Town riders and light off-road riders in ordinary shoes need a flat bike pedal that holds the sole in the wet, lets go at once when the foot lifts, and works whichever face is up. Bicycle makers and shops will buy it. This brief covers the left pedal; the right one will mirror it.

It lives in rain, mud, road salt and sun, is knocked on kerbs and stones, and gets no maintenance. It must turn freely without rattling. Worn grip must be renewable without scrapping the pedal. In headlamps it must return amber light to front and rear.

It screws into a standard crank arm, at least 12 mm thick, with a 9/16 inch x 20 tpi left-hand thread, and is tightened to 35 to 40 N m. Shops use a 15 mm pedal spanner or, from behind the arm, a 6 mm hexagon key.

We are a bicycle component maker with machining, presswork, welding and assembly. Regular suppliers cover plastics and rubber moulding, extrusion, forging, casting, fasteners, heat treatment, painting and plating.

| Item | Target or limit |
|---|---|
| Volume | 100,000 left pedals a year |
| Factory cost | 6 euros each at most |
| Mass | aim 200 g, limit 260 g |
| Support for the shoe, across the middle | at least 80 x 80 mm |
| Front to rear | 115 mm at most |
| Reach out from the crank's face | 130 mm at most |
| Height, grip included | 38 mm at most |
| Static load at the platform's centre | 1,500 N, no lasting bend |
| Endurance | 90 kg hung at the centre, 100,000 turns |
| Scrape of a shoe on one grip point, fore or aft | 200 N |
| Push along the axle | 100 N |
| End play | 0.2 mm at most, never adjusted |

The designer's answer:

**What the foot does to the axle**

The pedal is a cantilever hung from the crank. I put the platform's centre 67.4 mm from the crank's face, so 1,500 N makes about 100 N m there. Everything else has to fit round an axle that can take that, in a body thin enough to leave room for grip on both faces within 38 mm.

I make the platform 102 mm front to rear and 100 mm along the axle, and 20 mm thick at its centre. Each face is dished and rises about 1.7 mm toward the ends, so the foot centres itself. Both faces are alike after a half turn about the axle.

**Carrying 1,500 N inside 20 mm**

The obvious layout is a plain bush near the crank and a ball bearing at the outer end. With the bush centred 52 mm inboard of the load and the bearing 30.5 mm outboard, the bearing takes 1,500 x 52 / 82.5 = 945 N. A 6 x 13 x 5 mm bearing (686) is rated at 440 N static. A 608 would carry it, but is 22 mm across. Even at the full 38 mm height the centre could only be about 24 mm thick, which leaves 1 mm of wall. Needle rollers are slim enough, but need a very hard journal, and I want a tough axle.

So I use two PTFE-lined bushes for the rider and keep the 686 mainly for thrust. The outer bush, 8 x 10 x 8 mm, takes 1,500 x 52 / 74 = 1,054 N, or 16 MPa over 8 x 8 mm. The inboard one, 12 x 14 x 8 mm, takes the remaining 446 N, under 5 MPa. The axle tilts a little in them, so the real pressure peaks at their edges. I estimate 47 MPa at worst, where the lining bears 140.

The bearing's inner ring is clamped between a shoulder and an M5 locknut with a washer. Its seat on the axle is 0.5 mm shorter than the ring, so the nut squeezes the ring. The outer ring is clamped between a step in the bore and the skirt of a screwed end cap. The cap's head stays 0.6 mm clear of the floor of its counterbore, so the skirt always seats first. End play is then only the bearing's own, with nothing to adjust.

**The axle**

The highest bending stress outside the crank is where the journal meets the collar. The lever there is 59 mm, and the journal is 11.94 mm before plating: 1,500 x 59 / 167 mm³ = 530 MPa. That calls for 42CrMo4, hardened right through and tempered to 39 HRC, with a yield of about 1,050 MPa. Between the bushes the axle tapers from 7.94 to 11.3 mm, following the bending moment. Keeping it at 11.94 mm there would add about 19 g.

Endurance is harder. Ninety kilograms is 883 N, so the same section sees 312 MPa, reversed at every turn, before the notch is counted. I let the journal flare into the collar on a 4 mm radius through 30 degrees, then a 0.8 mm radius. This costs 2.4 mm between body and collar. I estimate 420 MPa at the surface against about 490 for 100,000 turns, with 30% taken off for chrome plating. That is a thin margin.

The collar has flats for the 15 mm spanner, and a round flange 1.5 mm thick behind them that seats on the crank. The 6 mm socket is in the threaded end, and a groove round the collar marks the left pedal. Turning it from 19 mm bar would use about 270 g of steel for an 80 g part, so it is cold forged, then turned, threaded, hardened, ground, shot-peened at the flare with the journal covered, and chromed.

**A body that is mostly holes**

Milling the body from solid starts with 102 x 109 x 23.8 mm of aluminium, about 0.7 kg, most of it turned to chips. Six euros will not stand that. Glass-filled nylon is cheap, but at about 10 GPa against 71 its rails need 1.9 times the thickness for the same stiffness. At 0.6 times the density they end up heavier, and pressed seats creep in it.

So it is die-cast A380: rails 3.8 mm thick at their outer edges above and below, tied by end walls, with a central boss round the axle. Two slides along the axle form the windows and core the bore; two more form the reflector pockets. Drafts are 1.5 degrees or more. The casting is tumbled and powder coated first, then bored and tapped, so nothing needs masking.

The ends slant at 23 degrees. At the front the lower edge sits about 8 mm behind the upper one, so a stone meets a ramp, though one edge of the reflector stands about 2 mm proud of it.

**Grip that can be renewed**

Cast cones cost nothing, but a worn cone scraps the body. I use ten steel pins a face, 5 mm high with M4 threads. A plain grub screw would take the 200 N scrape in its thread core: 200 x 5 / 3.04 mm³ = 330 MPa, prying at a thin rail. A 6.5 mm flange on a flat pad turns that into a pull of about 1,000 / 3.2 = 310 N along the shank. The pins are headed from C10C wire, thread rolled and plated, and fit a 4 mm socket. The pads at the ends are higher than those near the boss, so the pin tips follow the dish.

**Light, and water**

Each end wall has a pocket for an amber acrylic lens with cube-corner prisms on its back. The prisms need air behind them, so the lens has a rim that is glued into a black ASA holder. The holder snaps into the wall on two split pegs: no screws, and it can be pinched free.

At the crank end a nitrile lip, 0.36 mm smaller than the plated journal, points outward against dirt. The greased cap shuts the other end. It is turned from 6061 and anodised.

**Putting it together**

Drive the pins with thread locker. Press in the inboard bush, then the seal, then the outer bush from the other end. Push the greased axle through from the crank side. Slide the bearing over its tip with a sleeve that bears on both rings, add the washer, and tighten the locknut to about 4 N m. Screw in the cap to about 5 N m, check that the body turns smoothly, and snap in the glued reflectors.

**Check against the brief**

- Volume: suited; the castings, forgings, headed pins and mouldings all come from tools made for long runs.
- Cost: not costed. Die casting, forging, headed pins, bought bushes and snap-in reflectors serve it, but suppliers' prices and our own machining and assembly time have to be added up against the 6 euros before release.
- Mass: the limit is met at an estimated 230 g, to be weighed. The 200 g aim is missed; I did not thin the axle or walls further to reach it. Most of the weight is in the parts that carry the rider, so I ask the buyer: will 230 g do?
- Shoe support: met, about 93 x 98 mm.
- Front to rear: met, 102 mm. Reach: met, 117.4 mm. Height: met, 33.8 mm over the highest pins.
- Static load: axle and bushes hold by the sums above; the cast frame is to be tested.
- Endurance: to be tested. If chrome takes 45% off the fatigue limit, the margin is gone. A pedal ridden loose in the crank will also crack at the thread relief. Either break can throw the rider. So the axle is shot-peened at the flare, ahead of chroming, which adds a step to its cost, and each pedal comes with a note to tighten it to 35 to 40 N m and not to ride it loose. Whether the peened axle lasts the 100,000 turns has to be tested at both places before release.
- Scrape on a pin: the pin holds. The 310 N pull is 35 MPa over the thread's 8.78 mm², and the hexagon's foot bends at 200 x 4.5 / 6.7 mm³ = 135 MPa, where even soft C10C yields near 200. Its thread in the rail is to be tested.
- Axial push: to be tested with a rider on. The play in the bushes lets the bearing take an estimated 330 N of the 1,500 N as well; 0.6 x 330 + 0.5 x 100 = 248 N is less than that radial load, so 330 N counts, against 440 N static.
- End play: to be measured; it is the bearing's own.
- Crank and tools: met; the threaded end is 12 mm long, the flats are 14.85 mm across and the socket 6.1 mm, before plating.
- Letting go: met; nothing clips or straps the shoe down.
- Renewable grip: met. Wet grip, free and quiet turning, amber return, knocks, salt and sun: to be tested.

Some weak spots stay open. The pins hold by about 3.3 mm of thread, where 6 is usual, and those along the ends stand only 3.9 to 4.9 mm from an edge; if the 200 N scrape tears one loose, the rails must be thickened there and the pins' shanks lengthened to match. The journal is 39 HRC under its chrome, so it relies on the soft bush lining. The locknut sits down a 13 mm bore and needs a thin-walled 8 mm socket.

design.py (build123d, millimetres) builds the pieces and their assembly, and ends with product, the parts list, where each made piece names the folder of its shop programs. Its other words: bodies: what moves as one, the first standing still; joins: how the copies of a body hold; joints: a tree, each at 0 in the pose drawn; order: each copy with the way it comes from, and how far; show: about six seconds of the product at work; stands: false if it is held, hung or bolted down; mounted: what a wall, door or bench holds; part_of: the larger machine; carries: the load of its use; yearly: how many are made in a year; spec: the ratings, loads, sizes and flows of such a product.

FILE: design.py
"""Left flat bicycle pedal: a die-cast platform on two bushes and a ball bearing, with screw-in pins and snap-in reflectors."""
from math import radians, sin, sqrt, tan

from build123d import *


# Body. The spindle's axis is Y, from the outboard face at 0; the lower plate is the upper one after a half turn.
WIDTH, THICK, RAIL = 102, 20, 3.8
LENGTH, PLATFORM = 109, 100  # with and without the inboard nose
MIDDLE = PLATFORM / 2
DISH_R, DISH_X = 650, -3.5
SLANT, SLANT_X = 23, 47.7  # the end faces, where they cross the axis' level
SWEEP, SWEEP_X = 14, 12  # the rails run back from the boss to the corners
STEP_X, STEP = 9, 1.5
BOSS_W, BOSS_SET = 19.5, 1.2
WINDOW_X, POST_Y = 41, 13
OPENING_X, OPENING_R = 39, 3
ROOT_Y, NECK_X, NECK_Y, OPENING_Y = 14.5, 26, 12, 17  # the rails' inner edge, widest at boss and posts
BARREL_D = 20.5
CREST_Y, BARREL_WALL, BLEND_R, NOSE_D = ROOT_Y + 0.5, 1.8, 4, 19.8
DRAFT, SLIDE_DRAFT, POCKET_DRAFT = 2, 1.5, 3
EDGE_R, CORNER_R, ROOT_R, BOSS_ROOT_R = 0.8, 2, 1.5, 2.5
POCKET_X, POCKET_L, POCKET_H, POCKET_Z = 42.2, 58, 13, 0.7  # reflector pocket
CUTOUT_L, CUTOUT_H = 16, 7

# Bore. The two bushes carry the rider; the ball bearing takes the thrust.
MOUTH_D, MOUTH_DEPTH = 14.8, 3.1  # deeper than the cap's head, so that its skirt seats first
CAP_THREAD, CAP_PITCH, CAP_CORE_D, CAP_TAP_DEPTH, CAP_DRILL_DEPTH = 14, 0.75, 13.35, 14, 15.5
BEARING_BORE, BEARING_D, BEARING_W, BEARING_Y = 6, 13, 5, 17  # sealed ball bearing 686
SHOULDER_Y = BEARING_Y + BEARING_W
BUSH_BORE, BUSH_D, OUTER_BUSH_BORE, OUTER_BUSH_D, BUSH_L = 12, 14, 8, 10, 8  # ISO 3547 wrapped bushes
OUTER_BUSH_Y = SHOULDER_Y + 2
THROAT_Y = OUTER_BUSH_Y + BUSH_L
CORE_DS = 9, 13  # as cast, behind each bush
SEAL_D, SEAL_W, LIP_D = 16, 3, 11.6
SEAL_GRIP, GROOVE_D, GROOVE_W = 0.5, 17, 1.2
SEAL_Y = LENGTH - SEAL_W
BUSH_Y = SEAL_Y - BUSH_L
LEAD, BEARING_LEAD = 0.3, 0.15  # lead-in chamfers

# Bought parts
INNER_RING_D, OUTER_RING_BORE, SHIELD_SET = 8.2, 11, 0.3
BUSH_GRIP = 0.04
NUT_AF, NUT_HEX_H, NUT_H = 8, 4.7, 6.2  # M5 nylon-insert nut
WASHER_BORE, WASHER_D, WASHER_T = 5.3, 9, 1  # ISO 7092 M5
NUT_Y = BEARING_Y - WASHER_T

# Traction pins
PIN_H, FLANGE_D, FLANGE_T, PIN_AF, PIN_HEX_H, PIN_TIP_D = 5, 6.5, 0.5, 4, 2.2, 2.5
PIN_THREAD, PIN_PITCH, PIN_SHANK, PIN_NECK_D = 4, 0.7, 4.2, 3.55
PIN_TAP_Z, PIN_DRILL_Z, PIN_SINK_D, PAD_D, PAD_H = 4.6, 2.8, 4.4, 6.4, 0.2
PIN_LONG_X, PIN_SHORT_X, PIN_INNER_X, PIN_CORNER_Y = -44, 37, 12, 17
PIN_INNER_Y = 8  # the pins beside the bosses stand in the middle of their rails
PIN_MID_X, PIN_FAR_X, PIN_FAR_Y = -47, 15, PLATFORM - PIN_INNER_Y
PIN_BOSS_R = 4.5
SHORT_ROW = [(PIN_SHORT_X, y) for y in (PIN_CORNER_Y, MIDDLE, PLATFORM - PIN_CORNER_Y)]
PIN_XY = [(-PIN_INNER_X, PIN_INNER_Y), (PIN_INNER_X, PIN_INNER_Y), *SHORT_ROW,
          (PIN_FAR_X, PIN_FAR_Y), (-PIN_FAR_X, PIN_FAR_Y),
          (PIN_LONG_X, PLATFORM - PIN_CORNER_Y), (PIN_MID_X, MIDDLE), (PIN_LONG_X, PIN_CORNER_Y)]

# End cap
CAP_D, CAP_Y, CAP_HEAD, CAP_CHAMFER = 14.4, 0.3, 2.2, 0.8
CAP_L = BEARING_Y - CAP_Y
SOCKET_AF, PILOT_D, CAP_SINK_D = 6.1, 6.15, 7.4  # 6.02 to 6.14 when coated, for a 6 mm hexagon key, ISO 2936
CAP_SOCKET, CAP_PILOT_DEPTH, CAP_RELIEF = 5, 5.5, 1.5
CAP_THREAD_END, SKIRT_D, SKIRT_BORE, CAP_FLOOR = 11.5, 12.8, 11, 7.5
FLANK_PLAY, CREST_PLAY = 0.08, 0.02  # outside threads are cut so much under size: ISO 965 6g, ASME B1.1 2A

# Spindle. Its sizes are those before plating.
PLATING = 0.01
TIP_Y, NUT_THREAD, NUT_PITCH = 8.5, 5, 0.8
SEAT_D, SEAT_Y = BEARING_BORE - 0.005 - 2 * PLATING, BEARING_Y + 0.5  # a push fit, shorter than the ring, so that the nut clamps it
JOURNAL_D, OUTER_JOURNAL_D = [bore - 0.04 - 2 * PLATING for bore in (BUSH_BORE, OUTER_BUSH_BORE)]  # e7 when plated
TAPER_Y, TAPER_D, JOURNAL_Y = THROAT_Y + 1, 11.3, BUSH_Y - 1
FLARE_R, FLARE_ANGLE, COLLAR_R = 4, 30, 0.8  # beyond the seal the journal flares into the collar on two radii, against fatigue
COLLAR_Y, COLLAR_D, COLLAR_L = LENGTH + (FLARE_R - COLLAR_R) * sin(radians(FLARE_ANGLE)) + COLLAR_R, 19, 6
FLATS_AF, FLATS_L = 14.85, 4.5  # for a 15 mm pedal spanner; the face that seats on the crank stays round
MARK_Y, MARK_DEPTH = COLLAR_Y + FLATS_L / 2, 0.4  # a groove round the collar tells the left pedal
CRANK_THREAD, CRANK_PITCH, CRANK_L = 14.29, 1.27, 12  # 9/16-20 left-hand pedal thread
CRANK_Y = COLLAR_Y + COLLAR_L
END_Y = CRANK_Y + CRANK_L
CRANK_RELIEF_D, RELIEF_R = 12.6, 1.25
TIP_RELIEF_D, TIP_RELIEF, SEAT_RELIEF_D, GROOVE_R = 3.9, 1.5, 5.6, 0.5
SPINDLE_SOCKET, CENTRE_D = 8, 2
CENTRE_DEPTH = CENTRE_D / 2 * sqrt(3)

# Reflector; its own Z points out of the end wall, X along it.
REFLECTOR_Z, REFLECTOR_H, REFLECTOR_T = 1.5, 10, 6
REFLECTOR_L, FOOT_H, FOOT_L, FLOOR_T, RIM_T = 55, 3.1, 6, 1.1, 1
LENS_T, LENS_RIM, LENS_PLAY, PRISM_SIDE, PRISM_ROWS = 1, 1, 0.3, 1.65, 4
GATE_ROOM, GATE_ROOM_W = 0.8, 4.5  # a pocket for the lens's gate vestige, at both ends so that it fits either way round
LENS_SEAT_L, LENS_SEAT_H = REFLECTOR_L - 2 * (RIM_T + GATE_ROOM), REFLECTOR_H - 2 * RIM_T
PEG_PITCH, PEG_W, PEG_H, PEG_GRIP, ARM_T, PEG_SLIT, ARM_R = 28, 5.2, 4.8, 2.7, 1.05, 1, 0.5
PEG_R, RIBS, RIB_PITCH, RIB_LEAD = 0.9, ((6.3, 5), (6, 4.7), (5.6, 4.3)), 0.7, 24
WEDGE_W, WEDGE_L, WEDGE_ANGLE = 5.85, 1.4, 15  # keeps each arm bent by 0.1 to 0.15 in the coated hole
PEG_HOLE, PEG_HOLE_R, PEG_FUNNEL = (6.3, 6.1), 1.2, 10  # a funnel that closes the arms

SIDES = Pos(), Rot(0, 180, 0)
ACROSS = Plane.XZ.offset(-MIDDLE)


def slope(degrees):
    return tan(radians(degrees))


def dish(x):
    """Height of the upper face."""
    return THICK / 2 + DISH_R - sqrt(DISH_R**2 - (x - DISH_X) ** 2)


PIN_SEATS = [(x, y, round(max(dish(x - PAD_D / 2), dish(x + PAD_D / 2)) + PAD_H, 1)) for x, y in PIN_XY]
AXIS_Z = max(z for _, _, z in PIN_SEATS) + PIN_H
ALONG = Rot(-90, 0, 0)  # lays a round piece's Z along the spindle
REFLECTOR_SEAT = Plane((-POCKET_X, MIDDLE, REFLECTOR_Z), x_dir=(0, 1, 0), z_dir=(-1, 0, 0)).location


def turned(points):
    """A solid of revolution from (radius, height) corners."""
    with BuildPart() as solid:
        with BuildSketch(Plane.XZ):
            Polygon(*points, align=None)
        revolve(axis=Axis.Z)
    return solid.part


def dished(drop, half_width):
    """The section between both dished faces, each set inward by drop."""
    upper = [(x, dish(x) - drop) for x in (-half_width, 0, half_width)]
    lower = [(-x, -z) for x, z in upper]
    with BuildSketch() as section:
        with BuildLine():
            ThreePointArc(*upper)
            Line(upper[2], lower[0])
            ThreePointArc(*lower)
            Line(lower[2], upper[0])
        make_face()
    return section.sketch


def opening():
    """The opening in the upper plate, drafted down to the parting."""
    right = [(SWEEP_X, ROOT_Y), (NECK_X, NECK_Y), (OPENING_X, OPENING_Y)]
    near = [(-x, y) for x, y in right[::-1]] + right
    with BuildPart() as core:
        with BuildSketch() as plan:
            Polygon(*near, *[(x, PLATFORM - y) for x, y in near[::-1]], align=None)
            with Locations(*SHORT_ROW):
                Circle(PIN_BOSS_R, mode=Mode.SUBTRACT)
            fillet(plan.vertices(), OPENING_R)
        extrude(amount=THICK)
        draft(core.faces().filter_by(lambda f: abs(f.normal_at().Z) < 0.1), Plane.XY, -DRAFT)
    return core.part


def plate():
    """The upper half of the platform, before its windows are cut."""
    edge = WIDTH / 2 + 0.3
    back = (edge - SWEEP_X) * slope(SWEEP)
    near = [(-edge, back), (-SWEEP_X, 0), (STEP_X, 0), (SWEEP_X, STEP), (edge, back + STEP)]
    reach = THICK * slope(SLANT)
    with BuildPart() as half:
        with BuildSketch(Plane.XY):
            Polygon(*near, *[(x, PLATFORM - y) for x, y in near[::-1]], align=None)
        extrude(amount=THICK, taper=DRAFT)
        with BuildSketch(ACROSS):
            add(dished(0, WIDTH))
            Polygon((-SLANT_X, 0), (SLANT_X, 0), (SLANT_X - reach, THICK), (-SLANT_X - reach, THICK), align=None, mode=Mode.INTERSECT)
        extrude(amount=PLATFORM, both=True, mode=Mode.INTERSECT)
        upright = half.edges().filter_by(GeomType.LINE).filter_by(lambda e: abs((e % 0.5).Z) > 0.8)
        fillet(upright.filter_by(lambda e: e.bounding_box().max.Z > THICK / 2 - 1), CORNER_R)
        add(opening(), mode=Mode.SUBTRACT)
        fillet(half.faces().sort_by(Axis.Z)[-1].edges(), EDGE_R)
    return half.part


def windows():
    """The room between the rails from the outboard end to the middle, less the boss and the end walls."""
    start = -2
    wall = [(WINDOW_X - y * slope(SLIDE_DRAFT), y) for y in (POST_Y, MIDDLE + 5)]
    boss = [(BOSS_W / 2 + y * slope(SLIDE_DRAFT), y) for y in (BOSS_SET, MIDDLE + 5)]
    with BuildPart() as room:
        with BuildSketch(Plane.XZ.offset(-start)):
            add(dished(RAIL + start * slope(SLIDE_DRAFT), WIDTH / 2 + 5))
        extrude(amount=start - MIDDLE, taper=SLIDE_DRAFT)
        with BuildSketch() as pillars:
            Polygon(*wall[::-1], (WIDTH, POST_Y), (WIDTH, MIDDLE + 5), align=None)
            mirror(about=Plane.YZ)
            Polygon(*boss, *[(-x, y) for x, y in boss[::-1]], align=None)
            fillet(pillars.vertices().filter_by_position(Axis.Y, 0, POST_Y), CORNER_R)
        extrude(amount=THICK, both=True, mode=Mode.SUBTRACT)
        roots = room.edges(Select.LAST).filter_by(lambda e: abs((e @ 0.5).Z) > 4 and 0 < (e @ 0.5).Y < MIDDLE - 1 and abs((e @ 0.5).X) < WIDTH / 2 + 3)
        fillet(roots.filter_by(lambda e: abs((e @ 0.5).X) > BOSS_W), ROOT_R)
        fillet(roots.filter_by(lambda e: abs((e @ 0.5).X) < BOSS_W), BOSS_ROOT_R)
    return room.part


def pocket():
    """The room for one reflector, with its peg holes and the cut-out between them."""
    with BuildPart() as room:
        with BuildSketch(Plane.XY.offset(10)):
            with Locations((0, REFLECTOR_Z - POCKET_Z)):
                RectangleRounded(POCKET_L, POCKET_H, CORNER_R)
        extrude(amount=-10, taper=POCKET_DRAFT)
        fillet(room.faces().sort_by(Axis.Z)[0].edges(), EDGE_R)
        with BuildSketch():
            RectangleRounded(CUTOUT_L, CUTOUT_H, CORNER_R)
        extrude(amount=OPENING_X - POCKET_X, taper=POCKET_DRAFT)
        with BuildSketch():
            with GridLocations(PEG_PITCH, 0, 2, 1):
                RectangleRounded(*PEG_HOLE, PEG_HOLE_R)
        extrude(amount=OPENING_X - POCKET_X, taper=PEG_FUNNEL)
    return REFLECTOR_SEAT * room.part


def platform():
    """Both plates, with the round-lipped reflector pockets."""
    upper, recess = plate(), pocket()
    with BuildPart() as both:
        add([side * upper for side in SIDES])
        add([side * recess for side in SIDES], mode=Mode.SUBTRACT)
        ends = both.faces().filter_by(GeomType.PLANE).filter_by(lambda face: face.inner_wires() and abs(face.center().X) > POCKET_X + 1)
        fillet([edge for end in ends for edge in end.inner_wires()[0].edges()], EDGE_R)
    return both.part


def barrel():
    """The waisted tube round the spindle, with the inboard nose; it stays under the dished faces."""
    crest = BARREL_D / 2 + 0.3
    seat, neck, waist, mouth = [d / 2 + BARREL_WALL for d in (BEARING_D, OUTER_BUSH_D + 1.5, OUTER_BUSH_D, BUSH_BORE)]
    with BuildPart() as tube:
        with BuildSketch() as section:
            Polygon((0, 2), (BOSS_W / 2 - 1.5, 2), (BARREL_D / 2, 4), (crest, CREST_Y), (seat, CREST_Y + 3), (seat, SHOULDER_Y + 1),
                    (neck, THROAT_Y), (waist, MIDDLE), (mouth, PLATFORM - CREST_Y - 3), (crest, PLATFORM - CREST_Y),
                    (NOSE_D / 2, LENGTH), (0, LENGTH), align=None)
            fillet(section.vertices().filter_by_position(Axis.Y, CREST_Y + 1, PLATFORM - CREST_Y - 1), BLEND_R)
        revolve(axis=Axis.Y)
        with BuildSketch(ACROSS):
            add(dished(0.2, BARREL_D))
        extrude(amount=LENGTH, both=True, mode=Mode.INTERSECT)
    return tube.part


def pads():
    """A level seat under each pin."""
    pad = turned([(0, 0), (PAD_D / 2, 0), (PAD_D / 2 + 0.1, -1.5), (0, -1.5)])
    return [side * Pos(seat) * pad for side in SIDES for seat in PIN_SEATS]


def pin_hole(seat):
    r, drill_r = PIN_THREAD / 2, (PIN_THREAD - PIN_PITCH) / 2
    return turned([(0, seat), (PIN_SINK_D / 2, seat), (r, seat + r - PIN_SINK_D / 2), (r, PIN_TAP_Z), (drill_r, PIN_TAP_Z),
                   (drill_r, PIN_DRILL_Z + drill_r * slope(20)), (0, PIN_DRILL_Z)])


def make_body():
    bore = [(0, -1), (MOUTH_D, -1), (MOUTH_D, MOUTH_DEPTH), (CAP_THREAD + LEAD, MOUTH_DEPTH), (CAP_THREAD, MOUTH_DEPTH + LEAD / 2),
            (CAP_THREAD, CAP_TAP_DEPTH), (CAP_CORE_D, CAP_TAP_DEPTH), (CAP_CORE_D, CAP_DRILL_DEPTH), (BEARING_D + 2 * BEARING_LEAD, CAP_DRILL_DEPTH),
            (BEARING_D, CAP_DRILL_DEPTH + BEARING_LEAD), (BEARING_D, SHOULDER_Y), (OUTER_BUSH_D + 2 * LEAD, SHOULDER_Y), (OUTER_BUSH_D, SHOULDER_Y + LEAD), (OUTER_BUSH_D, THROAT_Y),
            *zip(CORE_DS, (THROAT_Y, BUSH_Y)), (BUSH_D, BUSH_Y), (BUSH_D, SEAL_Y - LEAD), (BUSH_D + 2 * LEAD, SEAL_Y),
            (GROOVE_D, SEAL_Y), (GROOVE_D, SEAL_Y + GROOVE_W), (SEAL_D, SEAL_Y + GROOVE_W), (SEAL_D, LENGTH - LEAD), (SEAL_D + 2 * LEAD, LENGTH), (0, LENGTH)]
    room = windows()
    with BuildPart() as body:
        add(platform())
        add([room, room.mirror(ACROSS)], mode=Mode.SUBTRACT)
        add([barrel(), *pads()])
        add(ALONG * turned([(d / 2, y) for d, y in bore]), mode=Mode.SUBTRACT)
        add([side * Pos(x, y) * pin_hole(z) for side in SIDES for x, y, z in PIN_SEATS], mode=Mode.SUBTRACT)
    return body.part


def make_pin():
    r, neck, cone = PIN_THREAD / 2, PIN_NECK_D / 2, PIN_AF / 2 - 0.05
    with BuildPart() as pin:
        add(turned([(0, -PIN_SHANK), (neck - 0.2, -PIN_SHANK), (r, 0.45 - PIN_SHANK), (r, -PIN_PITCH), (neck, -PIN_PITCH), (neck, 0),
                    (FLANGE_D / 2, 0), (FLANGE_D / 2, FLANGE_T), (cone, FLANGE_T), (cone, PIN_HEX_H), (PIN_TIP_D / 2, PIN_H), (0, PIN_H)]))
        with BuildSketch(Plane.XY.offset(FLANGE_T)):
            RegularPolygon(PIN_AF / 2, 6, major_radius=False)
        extrude(amount=PIN_HEX_H - FLANGE_T)
        fillet(pin.faces().sort_by(Axis.Z)[-1].edges(), 0.2)
    return pin.part


def make_cap():
    head, thread, skirt = CAP_D / 2, CAP_THREAD / 2, SKIRT_D / 2
    with BuildPart() as cap:
        add(turned([(0, 0), (head - CAP_CHAMFER, 0), (head, CAP_CHAMFER), (head, CAP_HEAD), (skirt, CAP_HEAD), (skirt, CAP_HEAD + CAP_RELIEF),
                    (thread, CAP_HEAD + CAP_RELIEF), (thread, CAP_THREAD_END - thread + skirt), (skirt, CAP_THREAD_END), (skirt, CAP_L),
                    (SKIRT_BORE / 2, CAP_L), (SKIRT_BORE / 2, CAP_FLOOR), (0, CAP_FLOOR)]))
        add(turned([(0, 0), (CAP_SINK_D / 2, 0), (PILOT_D / 2, (CAP_SINK_D - PILOT_D) / 2), (PILOT_D / 2, CAP_PILOT_DEPTH),
                    (0, CAP_PILOT_DEPTH + PILOT_D / 2 * slope(20))]), mode=Mode.SUBTRACT)
        with BuildSketch():
            RegularPolygon(SOCKET_AF / 2, 6, major_radius=False)
        extrude(amount=CAP_SOCKET, mode=Mode.SUBTRACT)
    return cap.part


def collar_fillet():
    """Its two arcs in radius and height, from the journal to the collar's face."""
    with BuildLine():
        flare = JernArc((JOURNAL_D / 2, LENGTH), (0, 1), FLARE_R, -FLARE_ANGLE)
        corner = JernArc(flare @ 1, flare % 1, COLLAR_R, FLARE_ANGLE - 90)
    return flare, corner


def make_spindle():
    steps = [(0, TIP_Y + CENTRE_DEPTH), (CENTRE_D, TIP_Y), (NUT_THREAD - 1, TIP_Y), (NUT_THREAD, TIP_Y + 0.5), (NUT_THREAD, SEAT_Y),
             (SEAT_D - 2 * LEAD, SEAT_Y), (SEAT_D, SEAT_Y + LEAD), (SEAT_D, SHOULDER_Y),
             (OUTER_JOURNAL_D - LEAD, SHOULDER_Y), (OUTER_JOURNAL_D, SHOULDER_Y + 2 * LEAD), (OUTER_JOURNAL_D, TAPER_Y),
             (TAPER_D, JOURNAL_Y - 2), (JOURNAL_D, JOURNAL_Y), (JOURNAL_D, COLLAR_Y), (COLLAR_D, COLLAR_Y), (COLLAR_D, CRANK_Y),
             (CRANK_THREAD, CRANK_Y), (CRANK_THREAD, END_Y - 1), (CRANK_THREAD - 2, END_Y), (0, END_Y)]
    grooves = [(SEAT_RELIEF_D, SHOULDER_Y - GROOVE_R, GROOVE_R), (COLLAR_D - 2 * MARK_DEPTH, MARK_Y, GROOVE_R), (CRANK_RELIEF_D, CRANK_Y + RELIEF_R, RELIEF_R)]
    flare, corner = collar_fillet()
    with BuildPart() as spindle:
        add(turned([(d / 2, y) for d, y in steps]))
        with BuildSketch(Plane.XZ):
            with BuildLine():
                add([flare, corner])
                Polyline(corner @ 1, (JOURNAL_D / 2, COLLAR_Y), flare @ 0)
            make_face()
        revolve(axis=Axis.Z)
        with BuildSketch(Plane.XZ):
            with Locations((TIP_RELIEF_D / 2, SEAT_Y)):
                RectangleRounded(SEAT_D, TIP_RELIEF, GROOVE_R, align=(Align.MIN, Align.MAX))
            for d, y, radius in grooves:
                with Locations((d / 2, y)):
                    SlotOverall(COLLAR_D, 2 * radius, align=(Align.MIN, Align.CENTER))
        revolve(axis=Axis.Z, mode=Mode.SUBTRACT)
        with BuildSketch(Plane.XY.offset(COLLAR_Y)):
            Circle(COLLAR_D)
            Rectangle(FLATS_AF, 2 * COLLAR_D, mode=Mode.SUBTRACT)
        extrude(amount=FLATS_L, mode=Mode.SUBTRACT)
        with BuildSketch(Plane.XY.offset(END_Y)):
            RegularPolygon(SOCKET_AF / 2, 6, major_radius=False)
        extrude(amount=-SPINDLE_SOCKET, mode=Mode.SUBTRACT)
    return spindle.part


def make_seal():
    """The rim is squeezed in its seat and its bead catches in the groove; the lip leans toward the crank."""
    rim, lip, bead, heel = (SEAL_D + SEAL_GRIP) / 2, LIP_D / 2, GROOVE_D / 2 + 0.1, GROOVE_W - 0.2
    return turned([(lip + 0.7, 0), (bead - LEAD, 0), (bead, LEAD), (bead, heel), (rim, heel), (rim, SEAL_W), (rim - 0.85, SEAL_W),
                   (rim - 1.1, SEAL_W / 2), (lip + 0.7, SEAL_W - 0.2), (lip, SEAL_W - 0.2), (lip, SEAL_W - 0.5), (lip + 0.7, heel)])


def lens_room():
    """The holder's seat for the lens; its corners locate the lens, and its ends stand clear of the gate."""
    with BuildPart() as room:
        with BuildSketch(Plane.XY.offset(REFLECTOR_T)):
            RectangleRounded(LENS_SEAT_L, LENS_SEAT_H, 0.8)
            RectangleRounded(LENS_SEAT_L + 2 * GATE_ROOM, GATE_ROOM_W, 0.5)
        extrude(amount=FOOT_H + FLOOR_T - REFLECTOR_T, taper=1)
    return room.part

def peg():
    """A ribbed peg, before it is slit; the first rib catches behind the wall, and a wedge in the hole draws the feet down."""
    with BuildPart() as stud:
        with BuildSketch(Plane.XY.offset(-PEG_GRIP)):
            RectangleRounded(PEG_W, PEG_H, ARM_R)
        extrude(amount=PEG_GRIP + FOOT_H + 0.1)
        for n, size in enumerate(RIBS):
            with BuildSketch(Plane.XY.offset(-PEG_GRIP - n * RIB_PITCH)):
                RectangleRounded(*size, PEG_R)
            extrude(amount=-RIB_PITCH, taper=RIB_LEAD)
        for rise in (0, WEDGE_L):
            with BuildSketch(Plane.XY.offset(rise - PEG_GRIP)):
                RectangleRounded(WEDGE_W - 2 * rise * slope(WEDGE_ANGLE), PEG_H - 0.2, PEG_R)
        loft()
    return stud.part


def make_holder():
    """Two round-ended slits part each peg into two spring arms and a post that stops them."""
    with BuildPart() as holder:
        with Locations((0, 0, FOOT_H)):
            Box(REFLECTOR_L, REFLECTOR_H / 2, REFLECTOR_T - FOOT_H, align=(Align.CENTER, Align.MAX, Align.MIN))
        draft(holder.faces().filter_by(Axis.X) + holder.faces().sort_by(Axis.Z)[:1], Plane.XZ, 0.6)
        mirror(about=Plane.XZ)
        add(lens_room(), mode=Mode.SUBTRACT)
        with GridLocations(PEG_PITCH, 0, 2, 1):
            add(peg())
        fillet(holder.edges(Select.NEW), ARM_R)
        with GridLocations(PEG_PITCH, 0, 2, 1), GridLocations(2 * PEG_W, 0, 2, 1):
            Box(FLOOR_T, FOOT_L, FOOT_H + 0.1, align=(Align.CENTER, Align.CENTER, Align.MIN))  # feet
        with BuildSketch(Plane.XZ):
            with Locations((0, FOOT_H - 0.05 - REFLECTOR_T)), GridLocations(PEG_PITCH, 0, 2, 1), GridLocations(PEG_W - 2 * ARM_T - PEG_SLIT, 0, 2, 1):
                SlotOverall(2 * REFLECTOR_T, PEG_SLIT, rotation=90)
        extrude(amount=REFLECTOR_H, both=True, mode=Mode.SUBTRACT)
    return holder.part


def make_lens():
    """A plate whose back, inside a sealing rim, is covered by cube corners without gaps."""
    height = REFLECTOR_T - FOOT_H - FLOOR_T
    length, width = LENS_SEAT_L - LENS_PLAY, LENS_SEAT_H - LENS_PLAY
    back, row = height - LENS_T, PRISM_SIDE * sqrt(3) / 2
    with BuildPart() as prism:
        with BuildSketch() as base:
            RegularPolygon(PRISM_SIDE / sqrt(3), 3, rotation=90)
        loft([base.face(), Vertex(0, 0, -PRISM_SIDE / sqrt(6))])
    count = int((length - 2 * LENS_RIM) / PRISM_SIDE)
    places = [Pos(i * PRISM_SIDE / 2, (j - (PRISM_ROWS - 1) / 2) * row, back) * Rot(0, 0, 180 * (i + j)) * Pos(0, -row / 6)
              for i in range(-count, count + 1) for j in range(PRISM_ROWS)]
    with BuildPart() as lens:
        with BuildSketch(Plane.XY.offset(height)):
            RectangleRounded(length, width, 0.8)
        extrude(amount=-height, taper=1)
        with BuildSketch():
            RectangleRounded(length - 2 * LENS_RIM, width - 2 * LENS_RIM, 0.3)
        extrude(amount=back, taper=1, mode=Mode.SUBTRACT)
        add([place * prism.part for place in places])
    return lens.part


def ring(bore, outside, width):
    return turned([(bore / 2, 0), (outside / 2, 0), (outside / 2, width), (bore / 2, width)])


def make_bush():
    return ring(BUSH_BORE, BUSH_D + BUSH_GRIP, BUSH_L)


def make_outer_bush():
    return ring(OUTER_BUSH_BORE, OUTER_BUSH_D + BUSH_GRIP, BUSH_L)


def make_washer():
    return ring(WASHER_BORE, WASHER_D, WASHER_T)


def make_inner_ring():
    return ring(BEARING_BORE, INNER_RING_D, BEARING_W)


def make_outer_ring():
    """With its two seals, which lie below the faces; balls and cage are left out"""
    seals = ring(INNER_RING_D + 0.1, OUTER_RING_BORE, BEARING_W - 2 * SHIELD_SET)
    return ring(OUTER_RING_BORE, BEARING_D, BEARING_W) + Pos(0, 0, SHIELD_SET) * seals


def make_locknut():
    r = NUT_AF / 2
    with BuildPart() as nut:
        with BuildSketch():
            RegularPolygon(r, 6, major_radius=False)
        extrude(amount=NUT_HEX_H)
        add(turned([(0, 0), (r, 0), (r + 0.7, 0.5), (r + 0.7, NUT_HEX_H - 0.5), (r, NUT_HEX_H), (0, NUT_HEX_H)]), mode=Mode.INTERSECT)
        add(turned([(0, NUT_HEX_H), (r - 0.25, NUT_HEX_H), (r - 0.25, NUT_H - 0.6), (r - 0.8, NUT_H), (0, NUT_H)]))
        Hole(NUT_THREAD / 2)
    return nut.part


if __name__ == "__main__":
    axis = Pos(0, 0, AXIS_Z)
    sides = [axis * side for side in SIDES]
    pin, holder, lens = make_pin(), make_holder(), make_lens()
    assembly = Compound(children=[
        axis * make_body(),  # Body-1
        axis * ALONG * make_spindle(),  # Spindle-1
        axis * Pos(0, CAP_Y) * ALONG * make_cap(),  # End cap-1
        axis * Pos(0, SEAL_Y) * ALONG * make_seal(),  # Lip seal-1
        axis * Pos(0, BUSH_Y) * ALONG * make_bush(),  # Bush-1
        axis * Pos(0, OUTER_BUSH_Y) * ALONG * make_outer_bush(),  # Outer bush-1
        axis * Pos(0, BEARING_Y) * ALONG * make_inner_ring(),  # Bearing inner ring-1
        axis * Pos(0, BEARING_Y) * ALONG * make_outer_ring(),  # Bearing outer ring-1
        axis * Pos(0, NUT_Y) * ALONG * make_washer(),  # Washer-1
        axis * Pos(0, NUT_Y) * Rot(90, 0, 0) * make_locknut(),  # Locknut-1
        *[side * Pos(seat) * pin for side in sides for seat in PIN_SEATS],  # Traction pin
        *[side * REFLECTOR_SEAT * holder for side in sides],  # Reflector holder
        *[side * REFLECTOR_SEAT * Pos(0, 0, FOOT_H + FLOOR_T) * lens for side in sides],  # Reflector lens
    ])

PINS = [f"Traction pin-{n + 1}" for n in range(2 * len(PIN_XY))]
UPPER_PINS, LOWER_PINS = PINS[:len(PIN_XY)], PINS[len(PIN_XY):]
REFLECTORS = [(f"Reflector holder-{n}", f"Reflector lens-{n}", way) for n, way in ((1, [-1, 0, 0]), (2, [1, 0, 0]))]
OUTBOARD, INBOARD = [0, -1, 0], [0, 1, 0]


def thread(male, d, pitch, start, end):
    return {"male": male, "d": d, "pitch": pitch, "from": list(start), "to": list(end)}


product = {
    "name": "Flat bicycle pedal, left",
    "yearly": 100000,
    "pieces": {
        "Body": {"folder": "body", "material": "aluminium A380", "finish": "gloss black paint",  # powder coat
                 "threads": [thread(False, CAP_THREAD, CAP_PITCH, (0, MOUTH_DEPTH, 0), (0, CAP_TAP_DEPTH, 0)),
                             *[thread(False, PIN_THREAD, PIN_PITCH, (s * x, y, s * (z - PIN_PITCH)), (s * x, y, s * PIN_TAP_Z)) for s in (1, -1) for x, y, z in PIN_SEATS]]},
        "Spindle": {"folder": "spindle", "material": "alloy steel 42CrMo4", "finish": "chrome",
                    "threads": [thread(True, NUT_THREAD, NUT_PITCH, (0, 0, TIP_Y), (0, 0, SEAT_Y - TIP_RELIEF)),
                                thread(True, CRANK_THREAD, CRANK_PITCH, (0, 0, CRANK_Y + 2 * RELIEF_R), (0, 0, END_Y))]},  # left-hand
        "End cap": {"folder": "end_cap", "material": "aluminium 6061-T6", "finish": "aluminium",  # clear anodised
                    "threads": [thread(True, CAP_THREAD, CAP_PITCH, (0, 0, CAP_HEAD + CAP_RELIEF), (0, 0, CAP_THREAD_END))]},
        "Traction pin": {"folder": "traction_pin", "material": "cold-heading steel C10C", "finish": "nickel",  # bright zinc-nickel
                         "threads": [thread(True, PIN_THREAD, PIN_PITCH, (0, 0, -PIN_SHANK), (0, 0, -PIN_PITCH))]},
        "Lip seal": {"folder": "lip_seal", "material": "rubber NBR", "finish": "black rubber"},
        "Reflector holder": {"folder": "reflector_holder", "material": "ASA", "finish": "black plastic"},
        "Reflector lens": {"folder": "reflector_lens", "material": "acrylic", "finish": "#e8890c plastic"},  # transparent amber
        "Bush": {"bought": "PTFE-lined plain bush 12 x 14 x 8, ISO 3547", "finish": "bronze", "grams": 2.4,
                 "material": "PTFE-lined bronze"},  # on a wrapped steel back
        "Outer bush": {"bought": "PTFE-lined plain bush 8 x 10 x 8, ISO 3547", "finish": "bronze", "grams": 1.7,
                       "material": "PTFE-lined bronze"},  # on a wrapped steel back
        "Bearing inner ring": {"bought": "BEARING 686"},
        "Bearing outer ring": {"bought": "BEARING 686"},
        "Washer": {"bought": "small washer ISO 7092 M5", "material": "steel", "finish": "zinc steel", "grams": 0.3},
        "Locknut": {"bought": "ISO7040 M5"},
    },
    "bodies": {
        "spindle": ["Spindle-1", "Bearing inner ring-1", "Washer-1", "Locknut-1"],
        "platform": ["Body-1", "End cap-1", "Lip seal-1", "Bush-1", "Outer bush-1", "Bearing outer ring-1",
                     *PINS, *[copy for r in REFLECTORS for copy in r[:2]]],
    },
    # The pins are also set with thread locker; the cap's thread is sealed with grease, and tightened to 5 N m
    # The bearing rings are a light push fit, and are held by the nut and the cap that clamp them.
    "joins": [["Bush-1", "Body-1", "press"], ["Outer bush-1", "Body-1", "press"], ["Lip seal-1", "Body-1", "press"],
              *[[holder, "Body-1", "snap"] for holder, _, _ in REFLECTORS], *[[lens, holder, "glue"] for holder, lens, _ in REFLECTORS]],
    "joints": [{"name": "spin", "type": "hinge", "on": "spindle", "moves": "platform", "at": [0, MIDDLE, AXIS_Z], "axis": INBOARD}],
    "order": [
        {"put": ["Body-1"]},
        {"put": UPPER_PINS, "from": [0, 0, 1], "travel": 10},
        {"put": LOWER_PINS, "from": [0, 0, -1], "travel": 10},
        {"put": ["Bush-1"], "from": INBOARD, "travel": 20},
        {"put": ["Lip seal-1"], "from": INBOARD, "travel": 10},
        {"put": ["Outer bush-1"], "from": OUTBOARD, "travel": 35},
        {"put": ["Spindle-1"], "from": INBOARD, "travel": 110},
        {"put": ["Bearing outer ring-1", "Bearing inner ring-1"], "from": OUTBOARD, "travel": 30},
        {"put": ["Washer-1"], "from": OUTBOARD, "travel": 20},
        {"put": ["Locknut-1"], "from": OUTBOARD, "travel": 20},
        {"put": ["End cap-1"], "from": OUTBOARD, "travel": 20},
        *[step for holder, lens, way in REFLECTORS for step in (
            {"group": holder, "steps": [{"put": [holder]}, {"put": [lens], "from": way, "travel": 10}]},
            {"put": ["@" + holder], "from": way, "travel": 20})],
    ],
    "show": [{"move": {"spin": 25}, "seconds": 1}, {"move": {"spin": -25}, "seconds": 1}, {"move": {"spin": 720}, "seconds": 4}],
    "carries": [{"on": UPPER_PINS, "newtons": 1500}],
    "stands": False, "mounted": ["Spindle-1"], "part_of": "bicycle",
    "spec": {"size": [WIDTH, None, None], "grams": 193,
             "mates": [["Spindle-1", "9/16-20"]],
             "loads": [{"on": UPPER_PINS[2], "newtons": 200, "way": [1, 0, 0]}]},  # a shoe's sideways kick on one pin
}
